Our university robotics laboratory builds its own small research robots. We study elastic legs made of nickel-titanium rod, and we now need a frog-like robot that hops on two such legs. Students will run it untethered on dry, hard indoor floors. They will compare gaits, change legs and carry it between rooms in one hand.

It must hop forward repeatedly without being set up again by hand, and steer left and right on command. Commands come by short-range radio. New programs are loaded through a USB-C plug with the robot in one piece. One switch, within reach of a finger, must cut all power. The legs may wear, but a student must be able to change one with hand tools, without soldering or gluing.

The robot will land badly, and it will clip cable covers and low steps. It must take such blows and carry on. Drives and batteries will also be changed during its life.

| Need | Target or limit |
|---|---|
| Number built | 10 a year |
| Mass, ready to run | at most 110 g |
| Length, legs drawn up | at most 130 mm |
| Hop on a hard floor | at least 40 mm high and 100 mm long |
| Rate | about 2 hops a second |
| Supply | 7.4 V nominal |
| Mean power while hopping | 1.63 W |
| Battery time, hopping | at least 1 hour |
| Life of a leg rod | at least 1,000 hops |
| Blow from below, some milliseconds | 20 N at one point under the rear, 10 N at one point under the front |

## Design

**What a hop asks for**

At the limits, 110 g raised by 40 mm takes 0.110 × 9.81 × 0.04 = 43 mJ, or about 22 mJ a leg. Covering 100 mm in the 0.18 s of flight adds 17 mJ for the robot. Take-off needs √(2 × 9.81 × 0.04) = 0.89 m/s upward. That speed settles the drive. A micro servo turns at about 900 degrees a second unloaded, so the tip of a 15.9 mm horn moves at 0.25 m/s. A stiff foot on that horn would lift the robot 3 mm. The leg has to store work slowly and give it back fast.

A spring with a latch would do that, but it needs a release and a way to catch the latch again. I let the rod be its own latch. A straight rod, clamped at both ends and curled into one turn, has two stable shapes, one lying forward and one to the rear. Turning one end throws it from one to the other, and on the way it strikes the floor. One servo then loads, releases and resets a leg. Two servos, commanded separately, also steer. A single servo for both legs would be lighter but couldn't turn the robot.

**The loop and its servo**

The rod is 0.8 mm thick and 135 mm long. Each end sits 4 mm deep, which leaves 127 mm free. As a ring that is 40.4 mm across, so the wire is strained by 0.8 / 40.4 = 2% at rest. The clamps face opposite ways. The driven one lies 9.6 mm below the fixed one and 2 mm ahead of it, so that the loop gives way as soon as it meets the floor, with stroke left to drive it through.

I estimate a greatest horn torque of 60 N mm in a hop. The servo gives 90 N mm steadily and 260 at stall. A 1.0 mm rod would need at least (1.0 / 0.8)³ = 1.95 times as much, about 117 N mm, which is over the steady rating. The horn goes from 65 degrees forward to 75 rearward, 140 degrees, in 0.16 s unloaded. Two strokes fit into a cycle of 0.47 s, which is 2.1 hops a second.

The worst place for the wire is where it leaves its clamp. Over a sharp edge it would kink, so each clamp has a bell mouth of 10 mm radius. Lying on it, the rod is strained by 0.4 / 10.4 = 3.8%, and this wire springs back from about 6%. The clamps are turned from stainless steel, because a set screw has to bite on the rod and the bell must be polished. A silicone tube, 1.4 mm outside and 118 mm long, covers the rod between the bells and grips the floor.

I order the wire with a modulus of 45 to 60 GPa. By my estimate stiffer wire hops shorter and may stay trapped behind.

**Standing and landing**

The servos sit at the tail, shafts 77 mm apart and leaning 19 degrees. Something must hold up the front. Driven front legs would add two more servos that the hop doesn't need, so I use a passive limb that slides on two rounded toes. It also carries the battery: 25 g about 37 mm ahead of the board, against 15 g of servos and horns about 45 mm behind the board's front edge. With the pack on top of the board, the centre of mass would move back by 51 × 25 / 98 = 13 mm, and the pack would cover the radio.

If the robot landed on the driven clamps, the blow would go into the servos' output bearings. So each fixed connector has a heel with a rubber bumper, which leads the landing into the leg holder. With the horns cocked, the driven connectors stay about 7 mm clear of the floor. At 20 N the 5 mm heel post sees 97 N mm at its root, over a section modulus of 12.3 mm³: 8 MPa, against about 18 that I allow across printed layers.

Ten newtons on a toe try to lever the limb off the body. Two screws 2.5 mm behind the body's front edge would share 10 × 37.9 / 2.5 = 152 N. I therefore run a tail under the body to a third screw, 15.3 mm back, which needs only 25 N.

**Pieces for ten robots a year**

Body, limb, holders and connectors are printed solid in PC-ABS. At this volume moulds make no sense, and milling would need many set-ups for the sloped clamp housings and the S of the limb. The limb is printed on its side, so that its layers follow the curve that bends. Printed holes are not true enough to aim a rod, so the clamp seats are drilled afterwards and the clamps glued in with epoxy. Screws run in metal, such as brass inserts and steel nuts, except for the two board screws, which form their thread in the limb.

**Power, board and leads**

The pack has two lithium cells, 7.4 V and 400 mAh, with its own protection board. It feeds a 2 A resettable fuse, then the slide switch, then everything else, so the switch stops both drives and, unless a USB plug feeds it, the controller. Each servo draws up to 1 A at stall.

A bought controller module with Bluetooth and USB-C sits on a board of 28.4 × 37 mm. Its socket faces the rear, and the crossbar is cut 13 mm wide for the plug's grip. The copper pour stops 4.5 mm behind the aerial. Servo leads end in screw terminals, so a servo changes without solder. The servo cases stand still, so no lead crosses a moving joint.

**Building and mending**

Each leg is built aside: servo into holder, fixed connector, horn, driven connector, then the rod. The sleeve goes on first. The rod is pushed home in the fixed clamp, curled forward and pushed home in the driven one, with the horn at 30 degrees and no twist. Two set screws at 0.08 N m hold it, and the same two free it. The legs then go under the crossbar with an M3 and an M2 screw each. Board, limb and battery follow. The pack lies on tape and plugs in last.

**Check against the brief**

- Ten a year: met; nothing needs a mould.
- Mass: met, 98 g against 110. One hand can carry that by the body, which is 37 mm wide under the board.
- Length: met, about 116 mm crouched on toes and heels with the loops forward. Struck loops reach further back.
- Hop: to be tested. I estimate 50 mm high and 120 mm long. A loop that hangs free may swing over without a jump, so the snap against the floor must be proven too.
- Rate: 2.1 a second by the servo's unloaded speed; to be tested under load.
- Supply: met, 7.4 V.
- Mean power of 1.63 W: to be tested.
- Battery time: 7.4 × 0.4 / 1.63 = 1.8 hours if that power holds; to be tested with it.
- Rod life of 1,000 hops: to be tested. About 4% is no long-life strain. An hour is some 7,700 hops, so I expect to change rods within a charge.
- 20 N under the rear: to be tested. The heel post holds. But if the load were held steadily and ran through to the toes, I estimate that the body's 2 mm front lip could fail at about half of it. In a landing the mass of the servos and body should take most of the blow, but unless a shock calculation shows that, the lip must be made thicker before release. A step that hits a driven connector still loads the servo's bearing; I must get the permitted shaft load from its maker, and shield the connector if 20 N exceeds it.
- 10 N under the front: to be tested. I estimate 17 MPa in the limb's necks. That is just under the 18 I allow across layers, and here the bending runs along them, where a print is stronger.
- Steering, and hopping on without being set up by hand: to be tested.
- One switch for all power: met with the USB plug out, by a lever that stands 9.7 mm above the board. Missed with it in; a plug in its socket still feeds the controller. Either that feed must be switched too, or the laboratory must agree to pull the plug, which I have yet to ask.
- Radio, USB-C, and changes of leg, servo and battery with hand tools: met.

Two more weak spots remain. At the worst instant the sleeve may brush the servo case, and nothing senses which way a loop lies. Neither is solved. The end angles must be changed until the sleeve runs clear, and each leg needs a sensor for its loop, which isn't in the model yet.

design.py (build123d, millimetres) builds the pieces and their assembly, and ends with product, the parts list, where each made piece names the folder of its shop programs. Its other words: bodies: what moves as one, the first standing still; joins: how the copies of a body hold; joints: a tree, each at 0 in the pose drawn; lifted: off the floor for this move; springs: their two ends; cables: drawn only; order: each copy with the way it comes from, and how far; show: about six seconds of the product at work; flexes: a piece that bends as the hinge; yearly: how many are made in a year; spec: the ratings, loads, sizes and flows of such a product; drives: what moves each axis; balances: it walks, flies, swims or balances. Part 1 of 2:

FILE: design.py
"""Hopping frog robot: two micro servos wind up two loops of superelastic wire until they snap through and kick the ground."""
import math
from itertools import accumulate

from build123d import *


# Body frame: origin at the middle of the board's upper front edge, x to the tail, y to the robot's right.
# Leg frame (u, y, w): origin on the servos' upper front edges, w along their shafts. Handed pieces are drawn for the right.
LEFT, RIGHT = SIDES = (-1, 1)
LEG_AT = (39.3, 0, 2)
LEG_TILT = 19
PITCH = -1.8

# Circuit board
BOARD_L, BOARD_W, BOARD_T = 28.4, 37, 1
BOARD_SCREWS = [(2.2, side * 6.25) for side in SIDES]
M16_CLEAR, M2_CLEAR, M25_CLEAR, M3_CLEAR = 1.8, 2.2, 2.7, 3.4
BOARD_PILOT = 2.1  # for thread-forming screws
M2_POCKET, M25_POCKET = 4.1, 4.95  # across the flats of a nut's pocket; the M2.5 nuts hang in theirs, and are pushed in tight

# Controller module, Seeed XIAO footprint, with a USB-C socket
MODULE_X, MODULE_L, MODULE_W, MODULE_T = 15.4, 21, 17.8, 1.3
MODULE_PITCH, MODULE_PADS, MODULE_ROWS, MODULE_DRILL = 2.54, 7, 15.24, 1.0
SHIELD_X, SHIELD_SIZE = -1.6, (10.6, 12.6, 2.1)
USB_X, USB_L, USB_W, USB_H = 4.8, 7.3, 8.9, 3.2
AERIAL_AT, AERIAL_SIZE = (-8.9, 1.4), (1.6, 3.2, 0.9)
AERIAL_CLEAR = 4.5  # the board is bare of copper over the module's width, from its front edge to this far behind the aerial

# Screw terminals, 3.81 mm pitch
TERMINAL_X, TERMINAL_Y, TERMINAL_PITCH, TERMINAL_DRILL = 22.1, 15.9, 3.81, 1.1
TERMINAL_H, TERMINAL_FRONT, TERMINAL_BACK, TERMINAL_MOUTH_Z = 9.2, 2.7, 4.2, 2.2

# Slide switch
SWITCH_AT, SWITCH_L, SWITCH_W, SWITCH_H = (7.5, 14.8), 13, 6.7, 6.1
SWITCH_PITCH, SWITCH_DRILL, SWITCH_TRAVEL = 4.7, 1.6, 2
LEVER_W, LEVER_H = 3.9, 3.6

# Battery socket, JST XH, side entry, under the board; its origin lies between its pins
SOCKET_AT, SOCKET_PITCH, SOCKET_DRILL = (11.4, -14.5), 2.5, 1.0
SOCKET_MOUTH, SOCKET_W, SOCKET_H, PLUG_PROUD, PLUG_Z = 9.2, 7.4, 6.1, 0.6, 3.4

# Body
BODY_FRONT, BODY_L, BODY_BOTTOM, BODY_WALL = -0.3, 28.6, -6.7, 1.5
WELL_FLOOR, WELL_FRONT, WELL_BAY = -3.5, 6.5, 11.5  # room for the board's pins and parts, over a floor that bears the landings
BULK_X, BULK_Y, BULK_ROOM, BULK_FLOOR = 20.3, 11.2, (7.5, 4.2), -4.3  # two hollows in it, for the servos' capacitors
NOTCH_X, NOTCH_Y = 14.1, -8.8
BAR_REAR, BAR_TOP, BAR_SEAT = 35.2, 0.6, -3.4
SLIT_W = 0.6
LIP_UNDER, LIP_BLEND = -3, 0.8
USB_WAY_W, USB_WAY_FLOOR, USB_NOTCH = 13, -0.4, 0.6  # room in crossbar and board for a USB-C plug's grip, 12.35 x 6.5
# Heat-set inserts are drawn without their knurl, which stands 0.5 over the hole and melts into its wall
INSERT_X, INSERT_Y, INSERT_HOLE = 32, 18.2, 3.9
INSERT_D, INSERT_L, INSERT_FLANGE, INSERT_FLANGE_T = 4, 3.8, 5.5, 0.6
SMALL_INSERT_D, SMALL_INSERT_L, MELT_ROOM = 3, 3, 0.3  # M2
FIT, LEAD_IN = 0.2, 0.3

# Balance limb: a quarter circle down from the body, then a half circle round the battery
LIMB_W, LIMB_T, ARCH_R, CRADLE_R, LIP_ANGLE = 44.5, 2, 28.4, 11.8, 6
LIMB_Z = BODY_BOTTOM - ARCH_R
CRADLE_X = LIMB_T - ARCH_R - CRADLE_R
SHOULDER_R, TOE_GAP, LIMB_EDGE_R = 9, 15.6, 0.5
TOE_START = 25  # degrees round the cradle
ROOT_REAR, ROOT_W, ROOT_WEB = 4.8, 21, 0.5  # the root reaches under the body
TAIL_X, TAIL_R = 15, 4  # the root's tail takes the moment of a landing into the body's floor, by a third screw
KEEL_H, KEEL_END = 2, 55  # two keels run from the tail under the necks, and fade out this far round the arch
KEEL_IN, KEEL_Y, KEEL_KNEES = 5, (15, 19), (-10, -6, 2)  # in plan they spread from the root to the arch's side rails
EYE_L, EYE_W, EYE_NECK, EYE_R = 5.7, 20, 7, 1.5
RIB_ANGLE, RIB_W, RIB_SLANT = 50, 2.8, 40  # the ribs cross this far round the arch
WINDOW_L, WINDOW_W, WINDOW_R = 29.6, 25.6, 1.2

# Battery: the two ends of its curved top and a point between them, as (x, z)
BATTERY_TOP = [(-46, -22.7), (-36, -22.2), (-24.7, -20.9)]
TAPE = 0.1

# Micro servo
SERVO_L, SERVO_W, SERVO_H = 19.5, 8.5, 20
SHAFT_U, SHAFT_Y = 4.25, 38.5
EAR_W, EAR_T, EAR_SPAN, EAR_PITCH = -15, 1.2, 27.8, 24.4
EAR_HOLES = [SERVO_L / 2 + end * EAR_PITCH / 2 for end in (-1, 1)]
COLLAR_W, GEAR_COVER_U, GEAR_COVER_D = -23.4, 3.85, 4.8
SPLINE_D, SPLINE_TEETH, SPLINE_END = 3.9, 20, -26.4
LEAD_W, LEAD_D = -6.8, 1.2
CENTRE, STROKE = -5, 85  # the horn's angle, from inward toward the front, at the servo's centre, and its travel to each side
COCKED, STRUCK = 65, -75  # the commands of a hop, every 0.47 s; 0.18 s after it fires, the loaded horn is at -70 and turns back

# Horn
HUB_D, HUB_TOP, HUB_END = 5.8, -23.6, -27.9
ARM_TOP, ARM_T, ARM_L, ARM_TIP_R = -25.6, 1.6, 14.2, 1.7
ARM_UNDER = ARM_TOP - ARM_T
HORN_HOLES = [5.85 + 2.25 * k for k in range(4)]
HORN_SCREWS = HORN_HOLES[0::2]
HORN_SEAT = SPLINE_END - 0.6  # of its centre screw

# Leg holder
HOLDER_U, HOLDER_Y, HOLDER_W = (-6.8, 26.3), (22.5, 37.7), (-12.8, -2.7)
LUG_Y, LUG_TOP = (32.5, 42.5), -8
SEAT_GAP, SEAT_Y, SCALLOP_D = 0.4, 33.3, 5.2
LUG_NUT_DEPTH = 4
TONGUE_L, TONGUE_Y, TONGUE_T, TONGUE_SCREW_Y = 8.6, 7.5, 4, 10.5  # a second screw keeps the leg from prying and turning
FIXED_U, FIXED_YS, FIXED_SEAT, FIXED_BORE = 22.4, (24.9, 30.5), -4.7, 5.2  # the screws' heads stand 0.5 proud
PILOT_AT, PILOT_D, PILOT_L = (11.5, 28.5), 2.4, 1.5  # locates the fixed connector

# Fixed connector
FLANGE_FRONT, FLANGE_OUT, FLANGE_BOTTOM, FLANGE_FLOOR = 18.4, 34, -17.8, -14.6
BEAM_Y = (26.5, 32)
HORN_CLEAR = 0.5  # the horn passes under a flat on the housing
# The robot crouches and lands on its heels, with the cocked horns' connectors 7 mm clear of the floor. Each leans between the strands of the struck loop
HEEL_D, HEEL_ROOT, HEEL_AT = 5, (27.2, 28, FLANGE_BOTTOM), (28.5, 23.5, -26.2)
BUMPER_STEM_D, BUMPER_STEM_L = 2, 3

# Driven connector
BLOCK_U, BLOCK_Y, BLOCK_T = (1.8, 6.9), (24.2, 35), 2.8
WEB_U, WEB_Y, WEB_H = 5.9, (24.6, 31.4), 2.4  # a gusset between block and housing
BEVEL_Y = 31  # from here the housing's top falls away, to let the loop's outer strand pass
SPOT_D, SPOT_DEPTH = 3, 0.4  # flat seats for the screws' heads

# Rod clamp, one at each end of each rod, and the housing that a connector has for it. Lengths run inward from the throat, where the rod's free length ends.
CLAMP_D, CLAMP_Z, NOSE_D = 4.5, (-2, 5), 3.2
SOCKET_D, SOCKET_DEPTH = 0.85, 4  # the rod bottoms in both sockets, which sets its free length
BELL_L, BELL_R = 4, 10  # the rod rolls onto this bell mouth, which holds its strain to about 4%
GRUB_D, GRUB_L, GRUB_Z, GRUB_WAY = 2, 3, 2, 2.4
GRUB_DIP = 45  # of the fixed clamp's set screw, so that its key passes under the heel
GRUB_PITCH, GRUB_TAPPED, GRUB_DRILLED = 0.4, 2.5, 3.1  # a blind hole
GLUE_GAP, VENT_D, DRILL_POINT = 0.1, 2, 118  # the clamp's seat is drilled after printing; air and spare epoxy leave through its floor
HOUSING_D, HOUSING_END, HOUSING_R = 7, 6.2, 0.8

# Leg: a straight nickel-titanium rod that its two clamps curl into one turn of a flat helix.
# The clamps face opposite ways, one above the other. So the loop has two stable shapes, lying forward and lying to the rear, and the horn throws it from one to the other.
# The driven clamp lies ahead of the fixed one, so that the loop gives way as soon as it meets the floor, with 60 degrees of stroke left to drive it through.
ROD_L, ROD_D, SLEEVE_L, SLEEVE_D = 135, 0.8, 118, 1.4
DRIVEN_THROAT, FIXED_THROAT = (10, 26.3, -31.3), (12, 30.5, -21.7)
FIXED_SKEW, SLOPE = 12, 6  # the fixed socket opens so far to the rear of the y axis, and both so far downward; more slope would weaken the snap
# With 35 N mm on the horn the snap begins; each loop then thrusts with about 1 N, for a hop 50 mm high and 120 mm long.
SNAP, SNAP_BACK = -10, 35
LOOP = [(7.7, 17.9, -33.9), (2.1, 13, -39), (-4.5, 13.1, -45.1), (-10.2, 17.5, -50.3), (-13.9, 24.9, -53.6), (-15.3, 33.6, -54.7), (-14.2, 42.4, -53.6),
        (-11.2, 49.9, -49.9), (-7.2, 54.9, -43.7), (-2.7, 56.2, -36), (2.1, 53.4, -29), (7.3, 47.5, -24.4), (11.5, 39.6, -22.6)]
SWING_AXIS = (-0.1, 0.9, -0.4)
FORWARD, DOWNWARD, KICKED, REARWARD = 40, -20, -70, -120  # that swing: cocked, at the snap, just after it, and struck


def cos(angle):
    return math.cos(math.radians(angle))


def sin(angle):
    return math.sin(math.radians(angle))


def socket_plane(throat, sense, skew, dip):
    """At a socket's throat: z into the socket, x toward the set screw, which is to the rear and dips by that angle."""
    return Plane(Plane(throat, (cos(skew), -sin(skew), 0), (sense * sin(skew) * cos(SLOPE), sense * cos(skew) * cos(SLOPE), sin(SLOPE))).location * Rot(0, 0, sense * dip))


def point_depth(d):
    """How far a drill's point runs on from that diameter."""
    return d / 2 * cos(DRILL_POINT / 2) / sin(DRILL_POINT / 2)


DRIVEN_END, FIXED_END = ROD_ENDS = socket_plane(DRIVEN_THROAT, 1, 0, 0), socket_plane(FIXED_THROAT, -1, FIXED_SKEW, GRUB_DIP)
CLAMP_SEAT_D = CLAMP_D + 2 * GLUE_GAP
CLAMP_SEAT_L = CLAMP_Z[1] - CLAMP_Z[0] - point_depth(2 * (GLUE_GAP + LEAD_IN))  # the drill's cone stops and centres the clamp's chamfered end
BELL_D = SOCKET_D + 2 * (BELL_R - math.sqrt(BELL_R ** 2 - BELL_L ** 2))
HEEL = Plane(HEEL_AT, z_dir=Vector(HEEL_ROOT) - Vector(HEEL_AT))
BOARD_HALF = [(0, BOARD_W / 2), (BOARD_L, BOARD_W / 2), (BOARD_L, USB_WAY_W / 2 + USB_NOTCH), (BOARD_L - USB_NOTCH, USB_WAY_W / 2)]
BOARD_OUTLINE = [(x, -y) for x, y in BOARD_HALF] + BOARD_HALF[::-1]
MODULE_PINS = [((k - (MODULE_PADS - 1) / 2) * MODULE_PITCH, side * MODULE_ROWS / 2) for side in (RIGHT, LEFT) for k in range(MODULE_PADS)]
POLES = (-1, 0, 1)

BODY = Pos(0, 0, CRADLE_R - CRADLE_X * sin(PITCH) - LIMB_Z * cos(PITCH)) * Rot(0, -PITCH, 0)
LEG_ON_BODY = Pos(LEG_AT) * Rot(0, LEG_TILT, 0)
LEG = BODY * LEG_ON_BODY
FLIP = Rot(180, 0, 0)
UP = (Align.CENTER, Align.CENTER, Align.MIN)
DOWN = (Align.CENTER, Align.CENTER, Align.MAX)


def block(xs, ys, zs, mode=Mode.ADD):
    """A box between three pairs of faces."""
    with Locations((sum(xs) / 2, sum(ys) / 2, sum(zs) / 2)):
        Box(abs(xs[1] - xs[0]), abs(ys[1] - ys[0]), abs(zs[1] - zs[0]), mode=mode)


def peg(d, zs, mode=Mode.ADD):
    """An upright cylinder between two heights."""
    with Locations((0, 0, sum(zs) / 2)):
        Cylinder(d / 2, abs(zs[1] - zs[0]), mode=mode)


def drilled(d, depth):
    """A blind hole down from z = 0, with the drill's point."""
    peg(d, (-depth, 0), Mode.SUBTRACT)
    with Locations((0, 0, -depth)):
        Cone(0, d / 2, point_depth(d), align=DOWN, mode=Mode.SUBTRACT)


def both(size):
    return -size / 2, size / 2


def side_plane(y):
    """A sketch plane with x and z as its axes; extruding it runs toward -y."""
    return Plane.XZ.offset(-y)


def handed(side):
    if side == LEFT:
        mirror(about=Plane.XZ, mode=Mode.REPLACE)


# ---------------------------------------------------------------- printed pieces

def small_insert_seat():
    CounterSinkHole(SMALL_INSERT_D / 2, SMALL_INSERT_D / 2 + LEAD_IN, SMALL_INSERT_L + MELT_ROOM, 90)


def make_body():
    """Tray under the board, with the crossbar that carries both legs."""
    half, top = BOARD_W / 2, -BOARD_T
    inner, rear, step_x = half - BODY_WALL, BODY_L - BODY_WALL, NOTCH_X + BODY_WALL
    with BuildPart() as body:
        block((BODY_FRONT, BODY_L), both(BOARD_W), (BODY_BOTTOM, top))
        block((BODY_L, BAR_REAR), both(2 * (HOLDER_Y[0] - FIT)), (BAR_SEAT, BAR_TOP))
        block((BODY_L, BAR_REAR), both(2 * (TONGUE_Y - FIT)), (BODY_BOTTOM, BAR_SEAT))
        block((BODY_L, BAR_REAR), both(USB_WAY_W), (USB_WAY_FLOOR, BAR_TOP), Mode.SUBTRACT)
        block((BODY_FRONT, NOTCH_X), (-half, NOTCH_Y), (BODY_BOTTOM, top), Mode.SUBTRACT)  # for the battery socket
        with BuildSketch(side_plane(FIT - NOTCH_Y)):  # for the limb's tenon
            seat = ROOT_REAR + FIT
            Polygon((BODY_FRONT, BODY_BOTTOM), (seat, BODY_BOTTOM), (seat, LIP_UNDER - LIP_BLEND), (seat - LIP_BLEND, LIP_UNDER), (BODY_FRONT, LIP_UNDER), align=None)
        extrude(amount=FIT - 2 * NOTCH_Y, mode=Mode.SUBTRACT)
        block((seat, NOTCH_X), (NOTCH_Y - BODY_WALL, NOTCH_Y), (BODY_BOTTOM, top))  # wall behind the socket, clear of the module's solder joints
        with BuildSketch(Plane.XY.offset(top)):
            Polygon((WELL_FRONT, NOTCH_Y), (step_x, NOTCH_Y), (step_x, -inner), (rear, -inner), (rear, inner), (BODY_WALL, inner), (BODY_WALL, WELL_BAY), (WELL_FRONT, WELL_BAY), align=None)
        extrude(amount=WELL_FLOOR - top, mode=Mode.SUBTRACT)
        with BuildSketch(Plane.XY.offset(WELL_FLOOR)):
            with Locations(*[(BULK_X, side * BULK_Y) for side in SIDES]):
                RectangleRounded(*BULK_ROOM, 1)
        extrude(amount=BULK_FLOOR - WELL_FLOOR, mode=Mode.SUBTRACT)
        with Locations(Pos(TAIL_X, 0, BODY_BOTTOM) * FLIP):
            CounterSinkHole(SMALL_INSERT_D / 2, SMALL_INSERT_D / 2 + LEAD_IN, counter_sink_angle=90)
        for x, y in BOARD_SCREWS:
            with Locations((x, y)):
                peg(M25_CLEAR, (LIP_UNDER, top), Mode.SUBTRACT)
            block((BODY_FRONT, x), (y - SLIT_W / 2, y + SLIT_W / 2), (LIP_UNDER, top), Mode.SUBTRACT)
        with Locations(*[(INSERT_X, side * INSERT_Y, BAR_TOP) for side in SIDES]):
            CounterSinkHole(INSERT_HOLE / 2, INSERT_HOLE / 2 + LEAD_IN, counter_sink_angle=90)
        with Locations(*[Pos(INSERT_X, side * TONGUE_SCREW_Y, BAR_SEAT) * FLIP for side in SIDES]):
            small_insert_seat()
    return body.part


def leg_holder(side):
    """Servo seat with two lugs, and a tongue that bolts under the crossbar."""
    with BuildPart() as holder:
        block(HOLDER_U, HOLDER_Y, HOLDER_W)
        for lug in ((HOLDER_U[0], -SEAT_GAP), (SERVO_L + SEAT_GAP, HOLDER_U[1])):
            block(lug, LUG_Y, (EAR_W, LUG_TOP))
        block((-SEAT_GAP, SERVO_L + SEAT_GAP), (SEAT_Y, LUG_Y[1]), (EAR_W, 0), Mode.SUBTRACT)
        block((SERVO_L, HOLDER_U[1]), (LUG_Y[0], FLANGE_OUT + FIT), (EAR_W, HOLDER_W[0]), Mode.SUBTRACT)  # shoulder for the fixed connector
        with Locations(*[(u, SHAFT_Y) for u in EAR_HOLES]):
            peg(SCALLOP_D, (LUG_TOP, 0), Mode.SUBTRACT)
            peg(M2_CLEAR, (EAR_W, 0), Mode.SUBTRACT)
        with BuildSketch(Plane.XY.offset(LUG_TOP)):
            with Locations(*[(u, SHAFT_Y) for u in EAR_HOLES]):
                RegularPolygon(M2_POCKET / 2, 6, major_radius=False, rotation=30)
        extrude(amount=-LUG_NUT_DEPTH, mode=Mode.SUBTRACT)
        with Locations(*[(FIXED_U, y) for y in FIXED_YS]):
            peg(FIXED_BORE, (FIXED_SEAT, 0), Mode.SUBTRACT)
            peg(M25_CLEAR, HOLDER_W, Mode.SUBTRACT)
        block((FIXED_U - 1.4, FIXED_U + 1.4), FIXED_YS, (FIXED_SEAT, 0), Mode.SUBTRACT)
        with Locations(PILOT_AT):
            peg(PILOT_D, (HOLDER_W[0] - PILOT_L, HOLDER_W[0]))
        chamfer(holder.edges(Select.LAST).sort_by(Axis.Z)[0], LEAD_IN)
        with Locations(LEG_ON_BODY.inverse()):
            block((BODY_L + FIT, BODY_L + FIT + TONGUE_L), (TONGUE_Y, HOLDER_Y[0]), (BAR_SEAT - TONGUE_T, BAR_SEAT))
            for y, clear in ((INSERT_Y, M3_CLEAR), (TONGUE_SCREW_Y, M2_CLEAR)):
                with Locations((INSERT_X, y)):
                    peg(clear, (BAR_SEAT - TONGUE_T, BAR_SEAT), Mode.SUBTRACT)
        chamfer(holder.edges().group_by(Axis.Y)[0], LEAD_IN)
        handed(side)
    return holder.part


def make_left_holder():
    return leg_holder(LEFT)


def make_right_holder():
    return leg_holder(RIGHT)


def limb_keels():
    """A crescent under the arch, cut in plan to two bands."""
    inner, bottom = ARCH_R - LIMB_T, BODY_BOTTOM - LIMB_T - KEEL_H
    band = [(ROOT_REAR, KEEL_IN), (0, KEEL_IN), (KEEL_KNEES[0], KEEL_Y[0]), (-ARCH_R, KEEL_Y[0]), (-ARCH_R, KEEL_Y[1]), (KEEL_KNEES[1], KEEL_Y[1]), (KEEL_KNEES[2], ROOT_W / 2), (ROOT_REAR, ROOT_W / 2)]
    with BuildPart() as keels:
        with BuildSketch(side_plane(0)):
            with BuildLine():
                arch = CenterArc((0, LIMB_Z), inner, 90, KEEL_END)
                Polyline(arch @ 0, (ROOT_REAR, bottom + KEEL_H), (ROOT_REAR, bottom), (0, bottom))
                TangentArc((0, bottom), arch @ 1, tangent=(-1, 0))
            make_face()
        extrude(amount=LIMB_W / 2, both=True)
        with BuildSketch(Plane.XY.offset(LIMB_Z)):
            Polygon(*band[::-1], align=None)
            mirror(about=Plane.XZ)
        extrude(amount=ARCH_R, both=True, mode=Mode.INTERSECT)
    return keels.part


def make_balance_limb():
    """S-shaped front limb with crossed ribs and two toes."""
    half, mid_cradle = LIMB_W / 2, CRADLE_R - LIMB_T / 2
    with BuildPart() as limb:
        with BuildSketch(side_plane(half)):
            with BuildLine():
                for arch, cradle in ((ARCH_R, CRADLE_R - LIMB_T), (ARCH_R - LIMB_T, CRADLE_R)):
                    CenterArc((0, LIMB_Z), arch, 90, 90)
                    CenterArc((CRADLE_X, LIMB_Z), cradle, 0, -180 - LIP_ANGLE)
                Line((0, BODY_BOTTOM), (0, BODY_BOTTOM - LIMB_T))
                lip = [(CRADLE_X - r * cos(LIP_ANGLE), LIMB_Z + r * sin(LIP_ANGLE)) for r in (CRADLE_R, CRADLE_R - LIMB_T)]
                TangentArc(*lip, tangent=(sin(LIP_ANGLE), cos(LIP_ANGLE)))
            make_face()
        extrude(amount=LIMB_W, dir=(0, -1, 0))
        toe_z = LIMB_Z - mid_cradle * sin(TOE_START)
        with BuildSketch(Plane.YZ.offset(CRADLE_X)):  # the gap between the toes
            with Locations((0, toe_z - CRADLE_R)):
                RectangleRounded(TOE_GAP, 2 * CRADLE_R, 3)
        extrude(amount=CRADLE_R + 1, mode=Mode.SUBTRACT)
        block((CRADLE_X - CRADLE_R, CRADLE_X), both(TOE_GAP), (LIMB_Z - CRADLE_R, LIMB_Z + CRADLE_R), Mode.SUBTRACT)
        with BuildSketch(Plane.XY.offset(BODY_BOTTOM)):  # round shoulders
            with Locations(*[(-SHOULDER_R / 2, side * (half - SHOULDER_R / 2)) for side in SIDES]):
                Rectangle(SHOULDER_R, SHOULDER_R)
            with Locations(*[(-SHOULDER_R, side * (half - SHOULDER_R)) for side in SIDES]):
                Circle(SHOULDER_R, mode=Mode.SUBTRACT)
        extrude(amount=-3 * LIMB_T, mode=Mode.SUBTRACT)
        fillet(limb.faces().filter_by(Axis.Y).edges().filter_by(GeomType.CIRCLE), LIMB_EDGE_R)
        block((0, ROOT_REAR), both(ROOT_W), (BODY_BOTTOM - LIMB_T, BODY_BOTTOM))  # root
        add(limb_keels())
        with BuildSketch(Plane.XY.offset(BODY_BOTTOM)):  # tail
            Polygon((ROOT_REAR, -ROOT_W / 2), (TAIL_X, -TAIL_R), (TAIL_X, TAIL_R), (ROOT_REAR, ROOT_W / 2), align=None)
            with Locations((TAIL_X, 0)):
                Circle(TAIL_R)
                Circle(M2_CLEAR / 2, mode=Mode.SUBTRACT)
        extrude(amount=-LIMB_T - KEEL_H)
        with BuildSketch(Plane.XY.offset(BODY_BOTTOM)) as eye:
            edge = [(BODY_FRONT, EYE_NECK / 2), (BODY_FRONT - 1, EYE_NECK / 2), (BODY_FRONT - EYE_L, EYE_W / 2)]
            Polygon(*edge, *[(x, -y) for x, y in reversed(edge)], align=None)
            fillet(eye.vertices().group_by(Axis.X)[0], EYE_R)
        extrude(amount=-2 * LIMB_T, mode=Mode.SUBTRACT)
        block((BODY_FRONT, ROOT_REAR), both(EYE_NECK), (BODY_BOTTOM - 2 * LIMB_T, BODY_BOTTOM), Mode.SUBTRACT)  # between the two necks
        block((BODY_FRONT, ROOT_REAR), both(2 * NOTCH_Y), (BODY_BOTTOM - ROOT_WEB, LIP_UNDER))  # tenon
        chamfer(limb.edges().group_by(Axis.Z)[-1].sort_by(Axis.X)[-1], LIP_BLEND)
        chamfer(limb.edges().group_by(Axis.Z)[-1].filter_by(Axis.X), LEAD_IN)
        outward = Vector(-sin(RIB_ANGLE), 0, cos(RIB_ANGLE))
        with BuildSketch(Plane(Vector(0, 0, LIMB_Z) + outward * (ARCH_R + 1), (0, 1, 0), outward)) as windows:
            Rectangle(WINDOW_W, WINDOW_L)
            for lean in (-RIB_SLANT, RIB_SLANT):
                Rectangle(RIB_W, 2 * WINDOW_L, rotation=lean, mode=Mode.SUBTRACT)
            fillet(windows.vertices(), WINDOW_R)
        extrude(amount=-9, mode=Mode.SUBTRACT)
        with Locations(*BOARD_SCREWS):
            peg(BOARD_PILOT, (BODY_BOTTOM - LIMB_T, LIP_UNDER), Mode.SUBTRACT)
    return limb.part


def clamp_housing(end, top):
    """The boss round a rod clamp: round below, with flat sides that rise to the face at top."""
    upright = Plane(end.origin, Vector(0, 0, 1).cross(end.z_dir), end.z_dir)
    rise = top - end.origin.Z + HOUSING_D
    with BuildPart() as housing:
        with BuildSketch(upright.offset(CLAMP_Z[0])):
            SlotCenterPoint((0, rise / 2), (0, 0), HOUSING_D)
        extrude(amount=HOUSING_END - CLAMP_Z[0])
        fillet(housing.faces().sort_by(Axis(end.origin, end.z_dir))[-1].edges(), HOUSING_R)
        split(bisect_by=Plane.XY.offset(top), keep=Keep.BOTTOM)
    return housing.part


def clamp_seat(end):
    """The clamp's seat with its lead-in and vent, and the way to the set screw."""
    with Locations(end.location * Pos(0, 0, CLAMP_Z[0]) * FLIP):
        drilled(CLAMP_SEAT_D, CLAMP_SEAT_L)
        CounterSinkHole(VENT_D / 2, CLAMP_SEAT_D / 2 + LEAD_IN, HOUSING_END - CLAMP_Z[0], 90)
    with Locations(end.location * Pos(0, 0, GRUB_Z) * Rot(0, 90, 0)):
        peg(GRUB_WAY, (0, HOUSING_D), Mode.SUBTRACT)


def fixed_connector(side):
    """A flange under the holder's tail, with the heel, and a beam that reaches forward beside the servo to the clamp of the rod's fixed end."""
    top, nuts = HOLDER_W[0], [(FIXED_U, y) for y in FIXED_YS]
    with BuildPart() as connector:
        block((FLANGE_FRONT, HOLDER_U[1]), (HOLDER_Y[0], FLANGE_OUT), (FLANGE_BOTTOM, top))
        chamfer(connector.edges().group_by(Axis.Z)[-1].sort_by(Axis.Y)[-1], LEAD_IN)
        block((PILOT_AT[0], FLANGE_FRONT), BEAM_Y, (FLANGE_BOTTOM, top))
        add(clamp_housing(FIXED_END, top))
        split(bisect_by=Plane.XY.offset(ARM_TOP + HORN_CLEAR))
        clamp_seat(FIXED_END)
        with Locations(HEEL):
            peg(HEEL_D, (0, top - HEEL_AT[2] + HEEL_D))
        split(bisect_by=Plane.XY.offset(top), keep=Keep.BOTTOM)
        with Locations(HEEL.location * FLIP):
            CounterSinkHole((BUMPER_STEM_D + FIT) / 2, (BUMPER_STEM_D + FIT) / 2 + LEAD_IN, BUMPER_STEM_L + LEAD_IN, 90)
        with Locations((*PILOT_AT, top)):
            CounterSinkHole((PILOT_D + FIT) / 2, (PILOT_D + FIT) / 2 + LEAD_IN, PILOT_L + LEAD_IN, 90)
        with Locations(*nuts):
            peg(M25_CLEAR, (FLANGE_BOTTOM, top), Mode.SUBTRACT)
        with BuildSketch(Plane.XY.offset(FLANGE_FLOOR)):
            with Locations(*nuts):
                RegularPolygon(M25_POCKET / 2, 6, major_radius=False)
            with Locations((FIXED_U, sum(FIXED_YS) / 2)):
                Rectangle(M25_POCKET / 2 / cos(30), 1)
        extrude(amount=FLANGE_BOTTOM - FLANGE_FLOOR, mode=Mode.SUBTRACT)
        for centre in nuts:  # lead-in
            with BuildSketch(Plane.XY.offset(FLANGE_BOTTOM)):
                with Locations(centre):
                    RegularPolygon(M25_POCKET / 2 + LEAD_IN, 6, major_radius=False)
            extrude(amount=2 * LEAD_IN, taper=30, mode=Mode.SUBTRACT)
        handed(side)
    return connector.part


def make_left_fixed_connector():
    return fixed_connector(LEFT)


def make_right_fixed_connector():
    return fixed_connector(RIGHT)


def driven_connector(side):
    """A block under the horn, and behind it the clamp of the rod's driven end."""
    under = ARM_UNDER - BLOCK_T
    with BuildPart() as connector:
        add(clamp_housing(DRIVEN_END, ARM_UNDER))
        split(bisect_by=Plane((0, BEVEL_Y, ARM_UNDER), z_dir=(0, 1, 1)), keep=Keep.BOTTOM)
        block(BLOCK_U, BLOCK_Y, (under, ARM_UNDER))
        with BuildSketch(side_plane(WEB_Y[1])):
            Polygon((WEB_U, under), (BLOCK_U[1], under - WEB_H), (BLOCK_U[1], under), align=None)
        extrude(amount=WEB_Y[1] - WEB_Y[0], dir=(0, -1, 0))
        clamp_seat(DRIVEN_END)
        with Locations(*[Pos(SHAFT_U, SHAFT_Y - r, under) * FLIP for r in HORN_SCREWS]):
            CounterBoreHole(M16_CLEAR / 2, SPOT_D / 2, SPOT_DEPTH, BLOCK_T)
        handed(side)
    return connector.part


def make_left_driven_connector():
    return driven_connector(LEFT)


def make_right_driven_connector():
    return driven_connector(RIGHT)


# ---------------------------------------------------------------- circuit board

def board_holes():
    """Every drilled hole of the board, as (x, y, diameter)."""
    return ([(x, y, M25_CLEAR) for x, y in BOARD_SCREWS]
            + [(MODULE_X + x, y, MODULE_DRILL) for x, y in MODULE_PINS]
            + [(TERMINAL_X + k * TERMINAL_PITCH, side * TERMINAL_Y, TERMINAL_DRILL) for side in SIDES for k in POLES]
            + [(SWITCH_AT[0] + k * SWITCH_PITCH, SWITCH_AT[1], SWITCH_DRILL) for k in POLES]
            + [(SOCKET_AT[0], SOCKET_AT[1] + k * SOCKET_PITCH / 2, SOCKET_DRILL) for k in (-1, 1)])


def make_board():
    with BuildPart() as board:
        with BuildSketch():
            Polygon(*BOARD_OUTLINE, align=None)
            for x, y, d in board_holes():
                with Locations((x, y)):
                    Circle(d / 2, mode=Mode.SUBTRACT)
        extrude(amount=BOARD_T)
    return board.part


# ---------------------------------------------------------------- legs

def make_rod_clamp():
    """Origin in the throat. The set screw bows the rod a little into the floor of its tapped hole, which keys it against turning."""
    shoulder, end = CLAMP_Z
    with BuildPart() as clamp:
        with BuildSketch(Plane.XZ):
            with BuildLine():
                bell = TangentArc((SOCKET_D / 2, 0), (BELL_D / 2, -BELL_L), tangent=(0, -1))
                Polyline(bell @ 1, (NOSE_D / 2, -BELL_L), (NOSE_D / 2, shoulder), (CLAMP_D / 2, shoulder), (CLAMP_D / 2, end - LEAD_IN), (CLAMP_D / 2 - LEAD_IN, end),
                         (0, end), (0, SOCKET_DEPTH + point_depth(SOCKET_D)), (SOCKET_D / 2, SOCKET_DEPTH), bell @ 0)
            make_face()
        revolve()
        with Locations(Pos(CLAMP_D / 2, 0, GRUB_Z) * Rot(0, 90, 0)):
            drilled(GRUB_D - GRUB_PITCH, GRUB_DRILLED)
            peg(GRUB_D, (-GRUB_TAPPED, 0), Mode.SUBTRACT)
    return clamp.part


def loop_path():
    points = [Vector(p) for p in (DRIVEN_THROAT, *LOOP, FIXED_THROAT)]
    run = [0, *accumulate((b - a).length for a, b in zip(points, points[1:]))]
    return Edge.make_spline(points, tangents=[-DRIVEN_END.z_dir, FIXED_END.z_dir], parameters=run, scale=False)


def leg_rod(side):
    """Superelastic wire, straight when free, drawn as its clamps hold it."""
    start, end = (plane.origin + plane.z_dir * (ROD_L - loop_path().length) / 2 for plane in ROD_ENDS)
    with BuildPart() as rod:
        with BuildLine() as path:
            Line(start, DRIVEN_THROAT)
            add(loop_path())
            Line(FIXED_THROAT, end)
        with BuildSketch(Plane(start, z_dir=-DRIVEN_END.z_dir)):
            Circle(ROD_D / 2)
        sweep(path=path.wire())
        handed(side)
    return rod.part


def make_left_rod():
    return leg_rod(LEFT)


def make_right_rod():
    return leg_rod(RIGHT)


def leg_sleeve(side):
    """The friction pad."""
    bare = (1 - SLEEVE_L / loop_path().length) / 2
    path = loop_path().trim(bare, 1 - bare)
    with BuildPart() as sleeve:
        with BuildSketch(Plane(path @ 0, z_dir=path % 0)):
            Circle(SLEEVE_D / 2)
            Circle(ROD_D / 2, mode=Mode.SUBTRACT)
        sweep(path=path)
        handed(side)
    return sleeve.part


def make_left_sleeve():
    return leg_sleeve(LEFT)


def make_right_sleeve():
    return leg_sleeve(RIGHT)


# ---------------------------------------------------------------- bought units

def make_servo_case():
    """Origin on the output's axis, in the back of the case; the output points to -z."""
    with BuildPart() as case:
        block((-SHAFT_U, SERVO_L - SHAFT_U), both(SERVO_W), (-SERVO_H, 0))
        with BuildSketch(Plane.XY.offset(EAR_W)):
            with Locations((SERVO_L / 2 - SHAFT_U, 0)):
                RectangleRounded(EAR_SPAN, SERVO_W, 0.8)
            with Locations(*[(u - SHAFT_U, 0) for u in EAR_HOLES]):
                Circle(M2_CLEAR / 2, mode=Mode.SUBTRACT)
        extrude(amount=-EAR_T)
        peg(SERVO_W - 0.2, (COLLAR_W, -SERVO_H))
        with Locations((GEAR_COVER_U, 0)):
            peg(GEAR_COVER_D, (COLLAR_W + 0.3, -SERVO_H))
        peg(SPLINE_D + 0.1, (COLLAR_W, COLLAR_W + 4), Mode.SUBTRACT)
        block((-SHAFT_U, 1 - SHAFT_U), both(SERVO_W - 1), (LEAD_W - 0.7, LEAD_W + 0.7), Mode.SUBTRACT)  # where the lead comes out
    return case.part


def spline_section(gap):
    with BuildSketch() as section:
        Polygon(*[((r := (SPLINE_D - 0.4 * (k % 2)) / 2 + gap) * cos(a := 180 * k / SPLINE_TEETH), r * sin(a)) for k in range(2 * SPLINE_TEETH)], align=None)
    return section.sketch


def make_servo_output():
    with BuildPart() as output:
        peg(SPLINE_D, (HUB_TOP, COLLAR_W + 4))
        extrude(Pos(0, 0, SPLINE_END) * spline_section(0), amount=HUB_TOP - SPLINE_END)
        peg(2, (SPLINE_END, SPLINE_END + 4.5), Mode.SUBTRACT)
    return output.part


def make_horn():
    """Aluminium arm with M1.6 holes; it points to -y."""
    with BuildPart() as horn:
        peg(HUB_D, (HUB_END, HUB_TOP))
        chamfer(horn.edges().sort_by(Axis.Z)[0], 0.4)
        with BuildSketch(Plane.XY.offset(ARM_TOP)):
            Polygon((-HUB_D / 2 + 0.1, 0), (-ARM_TIP_R, -ARM_L), (ARM_TIP_R, -ARM_L), (HUB_D / 2 - 0.1, 0), align=None)
            with Locations((0, -ARM_L)):
                Circle(ARM_TIP_R)
            with Locations(*[(0, -r) for r in HORN_HOLES]):
                Circle(1.6 / 2, mode=Mode.SUBTRACT)
        extrude(amount=-ARM_T)
        extrude(Pos(0, 0, SPLINE_END) * spline_section(0.02), amount=HUB_TOP - SPLINE_END, mode=Mode.SUBTRACT)
        peg(M2_CLEAR, (HUB_END, HUB_TOP), Mode.SUBTRACT)
        peg(3.4, (HUB_END, HORN_SEAT), Mode.SUBTRACT)
    return horn.part


def make_battery():
    """Two pouch cells in a soft wrap that fills the cradle."""
    inner = CRADLE_R - LIMB_T - TAPE
    front, _, rear = BATTERY_TOP
    lean = math.degrees(math.asin((rear[1] - LIMB_Z) / (ARCH_R + TAPE)))
    with BuildPart() as battery:
        with BuildSketch(side_plane(LIMB_W / 2)):
            with BuildLine():
                belly = CenterArc((CRADLE_X, LIMB_Z), inner, 0, -180 - LIP_ANGLE)
                back = CenterArc((0, LIMB_Z), ARCH_R + TAPE, 180, -lean)
                Line(belly @ 1, front)
                ThreePointArc(*BATTERY_TOP[:2], back @ 1)
            make_face()
        extrude(amount=LIMB_W, dir=(0, -1, 0))
    return battery.part


def make_module_board():
    with BuildPart() as module:
        with BuildSketch():
            RectangleRounded(MODULE_L, MODULE_W, 1.9)
            with Locations(*MODULE_PINS):
                Circle(MODULE_DRILL / 2, mode=Mode.SUBTRACT)
            with Locations(*[(x, math.copysign(MODULE_W / 2, y)) for x, y in MODULE_PINS]):
                Circle(0.35, mode=Mode.SUBTRACT)  # castellations
        extrude(amount=MODULE_T)
        with Locations((-8.6, -3.6, MODULE_T)):
            Box(2.2, 3, 0.6, align=UP)  # charger and microphone
        with Locations(*[(8.6, side * 5.9, MODULE_T) for side in SIDES]):
            Box(2.6, 1.6, 0.6, align=UP)  # reset button and lamp
    return module.part


def make_module_shield():
    with BuildPart() as shield:
        with Locations((SHIELD_X, 0, MODULE_T)):
            Box(*SHIELD_SIZE, align=UP)
        fillet(shield.edges().filter_by(Axis.Z), 0.4)
        fillet(shield.edges().group_by(Axis.Z)[-1], 0.2)
    return shield.part


def make_module_usb():
    """USB-C receptacle: 8.34 x 2.56 mouth."""
    with BuildPart() as usb:
        with BuildSketch(Plane.YZ.offset(USB_X)):
            with Locations((0, MODULE_T + USB_H / 2)):
                RectangleRounded(USB_W, USB_H, 1.3)
        extrude(amount=USB_L)
        with BuildSketch(Plane.YZ.offset(USB_X + USB_L)):
            with Locations((0, MODULE_T + USB_H / 2)):
                SlotOverall(8.34, 2.56)
                Rectangle(6.7, 0.7, mode=Mode.SUBTRACT)
        extrude(amount=-6.2, mode=Mode.SUBTRACT)
        with Locations(*[(USB_X + 2.7, side * 1.7, MODULE_T + USB_H) for side in SIDES]):
            Cylinder(0.25, 0.4, align=DOWN, mode=Mode.SUBTRACT)
    return usb.part


def make_module_aerial():
    with BuildPart() as aerial:
        with Locations((*AERIAL_AT, MODULE_T)):
            Box(*AERIAL_SIZE, align=UP)
    return aerial.part


def make_module_pins():
    with BuildPart() as pins:
        with Locations(*MODULE_PINS):
            peg(MODULE_DRILL - 0.1, (-2.5, MODULE_T))
            peg(1.7, (MODULE_T, MODULE_T + 0.25))
            peg(0.6, (MODULE_T - 0.2, MODULE_T + 0.25), Mode.SUBTRACT)
    return pins.part


def make_terminal_housing():
    """The pins' row lies along x; the wires enter from +y."""
    with BuildPart() as housing:
        with BuildSketch(Plane.YZ):
            Polygon((-TERMINAL_BACK, 0), (TERMINAL_FRONT, 0), (TERMINAL_FRONT, 4.4), (2.1, TERMINAL_H), (-2.1, TERMINAL_H), (-3.5, 4.2), (-TERMINAL_BACK, 3.4), align=None)
        extrude(amount=1.5 * TERMINAL_PITCH, both=True)
        fillet(housing.edges().filter_by(Axis.X).group_by(Axis.Z)[-1], 0.3)
        with GridLocations(TERMINAL_PITCH, 1, len(POLES), 1):
            block(both(2.6), (-1.6, TERMINAL_FRONT), (0.7, 4), Mode.SUBTRACT)
            block(both(2), (-TERMINAL_BACK, -1.9), (4.2, 7.8), Mode.SUBTRACT)
            peg(3.2, (4.6, TERMINAL_H), Mode.SUBTRACT)
            peg(2.1, (4, 4.6), Mode.SUBTRACT)
            peg(0.9, (0, 0.7), Mode.SUBTRACT)
    return housing.part


def make_terminal_clamps():
    """Each pole's cage, solder pin and slotted screw."""
    with BuildPart() as clamps:
        with GridLocations(TERMINAL_PITCH, 1, len(POLES), 1):
            block(both(2.6), both(3.2), (0.7, 4))
            block(both(1.8), (-1.2, 1.6), (1.3, 3.1), Mode.SUBTRACT)
            peg(0.9, (-3.2, 0.7))
            peg(2, (4, 7.4))
            peg(3, (7.4, TERMINAL_H - 0.2))
            block(both(3), both(0.45), (TERMINAL_H - 0.8, TERMINAL_H), Mode.SUBTRACT)
    return clamps.part


SWITCH_SKIN, SWITCH_FOOT = 0.3, 1.1
SWITCH_SLOT = (both(LEVER_W + SWITCH_TRAVEL), both(LEVER_W + 0.2))


def make_switch_frame():
    with BuildPart() as frame:
        block(both(SWITCH_L), both(SWITCH_W), (SWITCH_FOOT, SWITCH_H))
        fillet(frame.edges().filter_by(Axis.X).group_by(Axis.Z)[-1], 0.4)
        block(both(SWITCH_L), both(SWITCH_W - 2 * SWITCH_SKIN), (0, SWITCH_H - SWITCH_SKIN), Mode.SUBTRACT)
        block(*SWITCH_SLOT, (0, SWITCH_H), Mode.SUBTRACT)
        with BuildSketch(Plane.XZ):
            with Locations(*[(end * 3.8, 3.3) for end in (-1, 1)]):
                Rectangle(2.9, 2)
            with Locations((0, SWITCH_FOOT)):
                SlotOverall(6.2, 1.9, rotation=90)
        extrude(amount=SWITCH_W, both=True, mode=Mode.SUBTRACT)
    return frame.part


def make_switch_base():
    with BuildPart() as base:
        block(both(SWITCH_L), both(SWITCH_W - 2 * SWITCH_SKIN), (0, SWITCH_H - SWITCH_SKIN))
        block(both(SWITCH_L), both(SWITCH_W), (0, SWITCH_FOOT))
        block(*SWITCH_SLOT, (SWITCH_H - 2, SWITCH_H), Mode.SUBTRACT)
        with GridLocations(SWITCH_PITCH, 1, len(POLES), 1):
            block(both(1.2), both(0.6), (-3.2, 0))
    return base.part


def make_switch_lever():
    with BuildPart() as lever:
        block(both(LEVER_W), both(LEVER_W), (SWITCH_H - 1.95, SWITCH_H + LEVER_H))
        with Locations((0, 0, SWITCH_H + LEVER_H)):
            with GridLocations(1, 1, 3, 1):
                Box(0.4, LEVER_W, 0.4, align=DOWN, mode=Mode.SUBTRACT)  # grip
    return lever.part


def make_battery_socket():
    """JST XH header. It hangs from z = 0, with its mouth toward -x."""
    with BuildPart() as socket:
        with BuildSketch(side_plane(SOCKET_W / 2)):
            Polygon((-SOCKET_MOUTH, 0), (-SOCKET_MOUTH, -SOCKET_H), (-2.1, -SOCKET_H), (-2.1, -4.7), (2.3, -3.2), (2.3, 0), align=None)
        extrude(amount=SOCKET_W, dir=(0, -1, 0))
        block((-2.1, 2.3), both(SOCKET_W - 1.6), (-SOCKET_H, 0), Mode.SUBTRACT)
        block((-SOCKET_MOUTH, -3.6), both(SOCKET_W - 1.4), (-SOCKET_H + 0.7, -1.1), Mode.SUBTRACT)
        block((-SOCKET_MOUTH, -SOCKET_MOUTH + 3), both(SOCKET_W), (-SOCKET_H + 0.7, -SOCKET_H + 1), Mode.SUBTRACT)  # catch slots
        with GridLocations(1, SOCKET_PITCH, 1, 2):
            block((-7.5, 0.32), both(0.64), (-PLUG_Z - 0.32, -PLUG_Z + 0.32))
            block(both(0.64), both(0.64), (-PLUG_Z, 2))
    return socket.part


def make_battery_plug():
    """JST XH housing, in the socket's coordinates."""
    with BuildPart() as plug:
        block((-SOCKET_MOUTH - PLUG_PROUD, -3.6), both(SOCKET_W - 1.5), (-SOCKET_H + 0.75, -1.15))
        with GridLocations(1, SOCKET_PITCH, 1, 2):
            block((-SOCKET_MOUTH - PLUG_PROUD, -8), both(1.7), (-PLUG_Z - 1, -PLUG_Z + 1), Mode.SUBTRACT)
            block((-8, -3.6), both(0.6), (-PLUG_Z - 0.3, -PLUG_Z + 0.3), Mode.SUBTRACT)
    return plug.part


# ---------------------------------------------------------------- standard parts

def make_insert():
    with BuildPart() as insert:
        peg(INSERT_FLANGE, (0, INSERT_FLANGE_T))
        peg(INSERT_D, (-INSERT_L, 0))
        peg(3, (-INSERT_L, INSERT_FLANGE_T), Mode.SUBTRACT)
    return insert.part

def make_small_insert():
    with BuildPart() as insert:
        peg(SMALL_INSERT_D, (-SMALL_INSERT_L, 0))
        peg(2, (-SMALL_INSERT_L, 0), Mode.SUBTRACT)
    return insert.part


def screw(d, length, head_d, head_h, crown_d, rim_h, key=None):
    """A screw whose head falls from its crown to its rim; with a hexagon socket of that key, or a cross recess."""
    with BuildPart() as part:
        with BuildSketch(Plane.XZ):
            with BuildLine():
                Polyline((crown_d / 2, head_h), (0, head_h), (0, -length), (0.38 * d, -length), (d / 2, 0.12 * d - length), (d / 2, 0), (head_d / 2, 0), (head_d / 2, rim_h))
                RadiusArc((head_d / 2, rim_h), (crown_d / 2, head_h), -1.3 * math.hypot((head_d - crown_d) / 2, head_h - rim_h))
            make_face()
        revolve()
        with BuildSketch(Plane.XY.offset(head_h)):
            if key:
                RegularPolygon(key / 2, 6, major_radius=False)
            else:
                Rectangle(d, d / 4)
                Rectangle(d / 4, d)
        extrude(amount=-0.6 * head_h, mode=Mode.SUBTRACT)
    return part.part


def nut(d, flats, height):
    with BuildPart() as part:
        with BuildSketch():
            RegularPolygon(flats / 2, 6, major_radius=False)
            Circle(d / 2, mode=Mode.SUBTRACT)
        extrude(amount=height)
    return part.part


def make_board_screw():
    return screw(2.5, 8, 4.7, 1.4, 1.9, 0.25, key=1.5)


def make_holder_screw():
    return screw(3, 8, 5.7, 1.65, 2.4, 0.25, key=2)


def make_tongue_screw():
    return screw(2, 6, 4, 1.6, 2.4, 0.7)


def make_connector_screw():
    return screw(2.5, 12, 4.5, 2.5, 4.1, 2.25, key=2)


def make_servo_screw():
    return screw(2, 6, 3, 0.6, 2.4, 0.4)


def make_horn_screw():
    return screw(2, 4, 3, 0.6, 2.4, 0.4)


def make_block_screw():
    return screw(1.6, 4, 2.8, 0.8, 2.2, 0.5)


def make_bumper():
    """A half ball on a stem; it hangs from z = 0."""
    with BuildPart() as bumper:
        Sphere(HEEL_D / 2)
        split(bisect_by=Plane.XY, keep=Keep.BOTTOM)
        peg(BUMPER_STEM_D, (0, BUMPER_STEM_L))
        chamfer(bumper.edges().sort_by(Axis.Z)[-1], LEAD_IN)
    return bumper.part


def make_connector_nut():
    return nut(2.5, 5, 2)


def make_servo_nut():
    return nut(2, 4, 1.6)


def make_set_screw():
    with BuildPart() as part:
        peg(GRUB_D, (-GRUB_L, 0))
        chamfer(part.edges().sort_by(Axis.Z)[0], 0.24)
        with BuildSketch():
            RegularPolygon(0.9 / 2, 6, major_radius=False)
        extrude(amount=-1.2, mode=Mode.SUBTRACT)
    return part.part


# ---------------------------------------------------------------- places

MODULE = BODY * Pos(MODULE_X, 0, 0)
SWITCH = BODY * Pos(*SWITCH_AT, 0)
SOCKET = BODY * Pos(*SOCKET_AT, -BOARD_T)


def on_side(side, point):
    x, y, z = point
    return x, side * y, z


def servo_place(side):
    return LEG * Pos(SHAFT_U, side * SHAFT_Y, 0)


def horn_place(side):
    return servo_place(side) * Rot(0, 0, 90 - 90 * side)


def handed_place(side, plane):
    return LEG * Location(Plane(*(on_side(side, v) for v in (plane.origin, plane.x_dir, plane.z_dir))))


def terminal_place(side):
    return BODY * Pos(TERMINAL_X, side * TERMINAL_Y, 0) * Rot(0, 0, 90 - 90 * side)


if __name__ == "__main__":
    case, output, horn, rod_clamp = make_servo_case(), make_servo_output(), make_horn(), make_rod_clamp()
    housing, clamps, insert, bumper = make_terminal_housing(), make_terminal_clamps(), make_insert(), make_bumper()
    board_screw, holder_screw, tongue_screw, connector_screw = make_board_screw(), make_holder_screw(), make_tongue_screw(), make_connector_screw()
    servo_screw, horn_screw, block_screw = make_servo_screw(), make_horn_screw(), make_block_screw()
    connector_nut, servo_nut, set_screw, small_insert = make_connector_nut(), make_servo_nut(), make_set_screw(), make_small_insert()
    assembly = Compound(children=[
        BODY * make_body(),  # Body-1
        BODY * make_balance_limb(),  # Balance limb-1
        BODY * make_battery(),  # Battery-1
        BODY * Pos(0, 0, -BOARD_T) * make_board(),  # Circuit board-1
        LEG * make_left_holder(),  # Left holder-1
        LEG * make_right_holder(),  # Right holder-1
        LEG * make_left_fixed_connector(),  # Left fixed connector-1
        LEG * make_right_fixed_connector(),  # Right fixed connector-1
        LEG * make_left_driven_connector(),  # Left driven connector-1
        LEG * make_right_driven_connector(),  # Right driven connector-1
        *[handed_place(side, end) * rod_clamp for end in ROD_ENDS for side in SIDES],  # Rod clamp
        *[handed_place(side, HEEL) * bumper for side in SIDES],  # Heel bumper
        LEG * make_left_rod(),  # Left rod-1
        LEG * make_right_rod(),  # Right rod-1
        LEG * make_left_sleeve(),  # Left friction sleeve-1
        LEG * make_right_sleeve(),  # Right friction sleeve-1
        *[servo_place(side) * case for side in SIDES],  # Servo case
        *[servo_place(side) * output for side in SIDES],  # Servo output
        *[horn_place(side) * horn for side in SIDES],  # Horn
        MODULE * make_module_board(),  # Controller board-1
        MODULE * make_module_shield(),  # Controller shield-1
        MODULE * make_module_usb(),  # Controller USB socket-1
        MODULE * make_module_aerial(),  # Controller aerial-1
        MODULE * make_module_pins(),  # Controller pins-1
        *[terminal_place(side) * housing for side in SIDES],  # Terminal housing
        *[terminal_place(side) * clamps for side in SIDES],  # Terminal clamps
        SWITCH * make_switch_base(),  # Switch base-1
        SWITCH * make_switch_frame(),  # Switch frame-1
        SWITCH * Pos(-SWITCH_TRAVEL / 2, 0, 0) * make_switch_lever(),  # Switch lever-1
        SOCKET * make_battery_socket(),  # Battery socket-1
        SOCKET * make_battery_plug(),  # Battery plug-1
        *[BODY * Pos(INSERT_X, side * INSERT_Y, BAR_TOP) * insert for side in SIDES],  # Insert
        *[BODY * Pos(INSERT_X, side * INSERT_Y, BAR_SEAT - TONGUE_T) * FLIP * holder_screw for side in SIDES],  # Holder screw
        *[BODY * Pos(INSERT_X, side * TONGUE_SCREW_Y, BAR_SEAT) * FLIP * small_insert for side in SIDES],  # Tongue insert
        *[BODY * Pos(INSERT_X, side * TONGUE_SCREW_Y, BAR_SEAT - TONGUE_T) * FLIP * tongue_screw for side in SIDES],  # Tongue screw
        BODY * Pos(TAIL_X, 0, BODY_BOTTOM) * FLIP * small_insert,  # Limb insert-1
        BODY * Pos(TAIL_X, 0, BODY_BOTTOM - LIMB_T - KEEL_H) * FLIP * tongue_screw,  # Limb screw-1
        *[BODY * Pos(x, y, 0) * board_screw for x, y in BOARD_SCREWS],  # Board screw
        *[LEG * Pos(FIXED_U, side * y, FIXED_SEAT) * connector_screw for side in SIDES for y in FIXED_YS],  # Connector screw
        *[LEG * Pos(FIXED_U, side * y, FLANGE_FLOOR) * FLIP * connector_nut for side in SIDES for y in FIXED_YS],  # Connector nut
        *[LEG * Pos(u, side * SHAFT_Y, EAR_W - EAR_T) * FLIP * servo_screw for side in SIDES for u in EAR_HOLES],  # Servo screw
        *[LEG * Pos(u, side * SHAFT_Y, LUG_TOP - LUG_NUT_DEPTH) * Rot(0, 0, 30) * servo_nut for side in SIDES for u in EAR_HOLES],  # Servo nut
        *[servo_place(side) * Pos(0, 0, HORN_SEAT) * FLIP * horn_screw for side in SIDES],  # Horn screw
        *[horn_place(side) * Pos(0, -r, ARM_UNDER - BLOCK_T + SPOT_DEPTH) * FLIP * block_screw for side in SIDES for r in HORN_SCREWS],  # Block screw
        *[handed_place(side, end) * Pos(ROD_D / 2 + GRUB_L, 0, GRUB_Z) * Rot(0, 90, 0) * set_screw for end in ROD_ENDS for side in SIDES],  # Set screw
    ])


# ---------------------------------------------------------------- product

def at(place, point):
    return [round(v, 3) for v in (place * Pos(point)).position]


def way(place, direction):
    return [round(v, 5) for v in (place * Pos(direction)).position - place.position]


def cable(d, finish, points, first, last):
    """A lead through points of the body frame, with the directions in which it starts and ends."""
    points = [Vector(p) for p in points]
    ways = [Vector(first), *(b - a for a, b in zip(points, points[2:])), Vector(last)]
    return {"d": d, "finish": finish, "through": [["frame", at(BODY, p), way(BODY, w.normalized())] for p, w in zip(points, ways)]}


# Signal, plus and ground: the pole of the terminal, two points on the way, and y where the core enters the servo
SERVO_CORES = [("#d8d24a plastic", -1, [(19.3, 27, 2.9), (25, 38.6, 0.5)], 41.5),
               ("#d9472b plastic", 0, [(23, 27, 2.3), (27.4, 37.4, 0.2)], 40.2),
               ("#8a7a74 plastic", 1, [(26.5, 27, 1.4), (28.9, 36.8, -0.9)], 38.9)]
# Plus and minus: the pin of the plug, and the way from the battery's top
BATTERY_CORES = [("#c8373c plastic", -1, [(-30, -20.5, -21.8), (-23.6, -19, -12.9), (-11.9, -17, -6.6)]),
                 ("black plastic", 1, [(-31, -11.3, -21.9), (-21.4, -12.2, -12), (-10.5, -13, -6)])]


def servo_lead(side, finish, pole, between, y):
    x, entry = TERMINAL_X + pole * TERMINAL_PITCH, LEG_ON_BODY * Pos(0.9, y, LEAD_W)
    points = [(x, TERMINAL_Y - 1.1, TERMINAL_MOUTH_Z), (x, TERMINAL_Y + TERMINAL_FRONT + 0.5, TERMINAL_MOUTH_Z), *between, (entry * Pos(-3.5, 0, 0)).position, entry.position]
    return cable(LEAD_D, finish, [on_side(side, p) for p in points], (0, side, 0), way(LEG_ON_BODY, (1, 0, 0)))


def battery_lead(finish, pin, points):
    end = Vector(SOCKET_AT[0] - 8, SOCKET_AT[1] + pin * SOCKET_PITCH / 2, -BOARD_T - PLUG_Z)
    return cable(1.3, finish, [*points, end - Vector(3.5, 0, 0), end], (0.5, 0, 0.87), (1, 0, 0))


def printed(folder):
    return {"folder": folder, "material": "PC-ABS", "finish": "#f0ece6 plastic"}


def bought(name, material, finish, grams, **more):
    return {"bought": name, "material": material, "finish": finish, "grams": grams, **more}


def thread(d, pitch, start, end, male=False):
    return {"male": male, "d": d, "pitch": pitch, "from": list(start), "to": list(end)}


def leg_steps(n, side, name):
    """One leg module, built aside."""
    pair, up, down = (2 * n - 1, 2 * n), way(LEG, (0, 0, 1)), way(LEG, (0, 0, -1))
    driven, fixed = (handed_place(side, end) for end in ROD_ENDS)
    return {"group": f"{name.lower()} leg", "steps": [
        {"put": [f"{name} holder-1"]},
        {"put": [f"Servo nut-{k}" for k in pair], "from": up, "travel": 12},
        {"put": [f"Servo case-{n}", f"Servo output-{n}"], "from": way(LEG, (0, side, 0)), "travel": 15},
        {"put": [f"Servo screw-{k}" for k in pair], "from": down, "travel": 15},
        # While a clamp is glued, a waxed M2 x 2 set screw plugs its thread, and a key through the housing's way into that screw clocks it. Its nose stays outside the glue.
        {"group": f"{name.lower()} fixed end", "steps": [
            {"put": [f"{name} fixed connector-1"]},
            {"put": [f"Rod clamp-{n + 2}"], "from": way(fixed, (0, 0, -1)), "travel": 12},
            {"put": [f"Connector nut-{k}" for k in pair], "from": down, "travel": 18},
            {"put": [f"Heel bumper-{n}"], "from": way(handed_place(side, HEEL), (0, 0, -1)), "travel": 10}]},
        {"put": [f"@{name.lower()} fixed end"], "from": down, "travel": 25},
        {"put": [f"Connector screw-{k}" for k in pair], "from": up, "travel": 20},
        {"put": [f"Horn-{n}"], "from": down, "travel": 12},
        {"put": [f"Horn screw-{n}"], "from": down, "travel": 12},
        {"group": f"{name.lower()} driven end", "steps": [
            {"put": [f"{name} driven connector-1"]},
            {"put": [f"Rod clamp-{n}"], "from": way(driven, (0, 0, -1)), "travel": 12}]},
        {"put": [f"@{name.lower()} driven end"], "from": down, "travel": 12},
        {"put": [f"Block screw-{k}" for k in pair], "from": down, "travel": 12},  # to 0.017 N m, which puts 15 MPa under their heads
        # The sleeve goes onto the straight rod first, then the rod is curled and each end pushed home in its clamp
        {"put": [f"{name} rod-1"], "in_place": "threaded"},
        {"put": [f"{name} friction sleeve-1"], "along": f"{name} rod-1"},
        # Both are tightened to 0.08 N m with the horn at 30 degrees, the loop lying forward and no twist in the rod
        *[{"put": [f"Set screw-{k}"], "from": way(place, (1, 0, 0)), "travel": 15} for k, place in ((n, driven), (n + 2, fixed))]]}


LEGS = [(1, LEFT, "Left"), (2, RIGHT, "Right")]
SERVO = "high-voltage digital micro servo, metal gears, 7.4 V, 0.26 N m, 1 A at stall, 180 deg"
CONTROLLER = "controller module Seeed XIAO nRF52840 with Bluetooth radio and pins, 5 V"
TERMINAL = "terminal block, 3 poles, pcb 3.81 mm, 1 mm2, 200 V, 10 A"
SLIDE_SWITCH = "slide switch SPDT, 13 x 6.7, 2 mm travel, 3 A"
ROD = f"superelastic nickel-titanium spring wire {ROD_D} mm, straight, polished, modulus 45 to 60 GPa, plateaus 600 and 350 MPa, cut to {ROD_L} mm"
SLEEVE = f"silicone tube 0.7 x {SLEEVE_D} mm, 50 Shore A, cut to {SLEEVE_L} mm"
BODY_UP, BODY_DOWN = way(BODY, (0, 0, 1)), way(BODY, (0, 0, -1))
CONTROLLER_COPIES = ["Controller board-1", "Controller shield-1", "Controller USB socket-1", "Controller aerial-1", "Controller pins-1"]


def pose(legs, horn, loop, seconds):
    return {"move": {joint: value for leg in legs for joint, value in ((f"{leg} leg", horn), (f"{leg} flex", loop))}, "seconds": seconds}


def hop(*legs):
    return [pose(legs, SNAP, DOWNWARD, 0.25), pose(legs, SNAP, KICKED, 0.04), pose(legs, STRUCK, REARWARD, 0.15),
            pose(legs, SNAP_BACK, DOWNWARD, 0.3), pose(legs, COCKED, FORWARD, 0.08), pose(legs, COCKED, FORWARD, 0.12)]


product = {
    "name": "Hopping frog robot with nickel-titanium legs",
    "yearly": 10,
    "pieces": {
        "Body": printed("body"),
        "Balance limb": printed("balance_limb"),
        "Left holder": printed("left_holder"),
        "Right holder": printed("right_holder"),
        "Left fixed connector": printed("left_fixed_connector"),
        "Right fixed connector": printed("right_fixed_connector"),
        "Left driven connector": printed("left_driven_connector"),
        "Right driven connector": printed("right_driven_connector"),
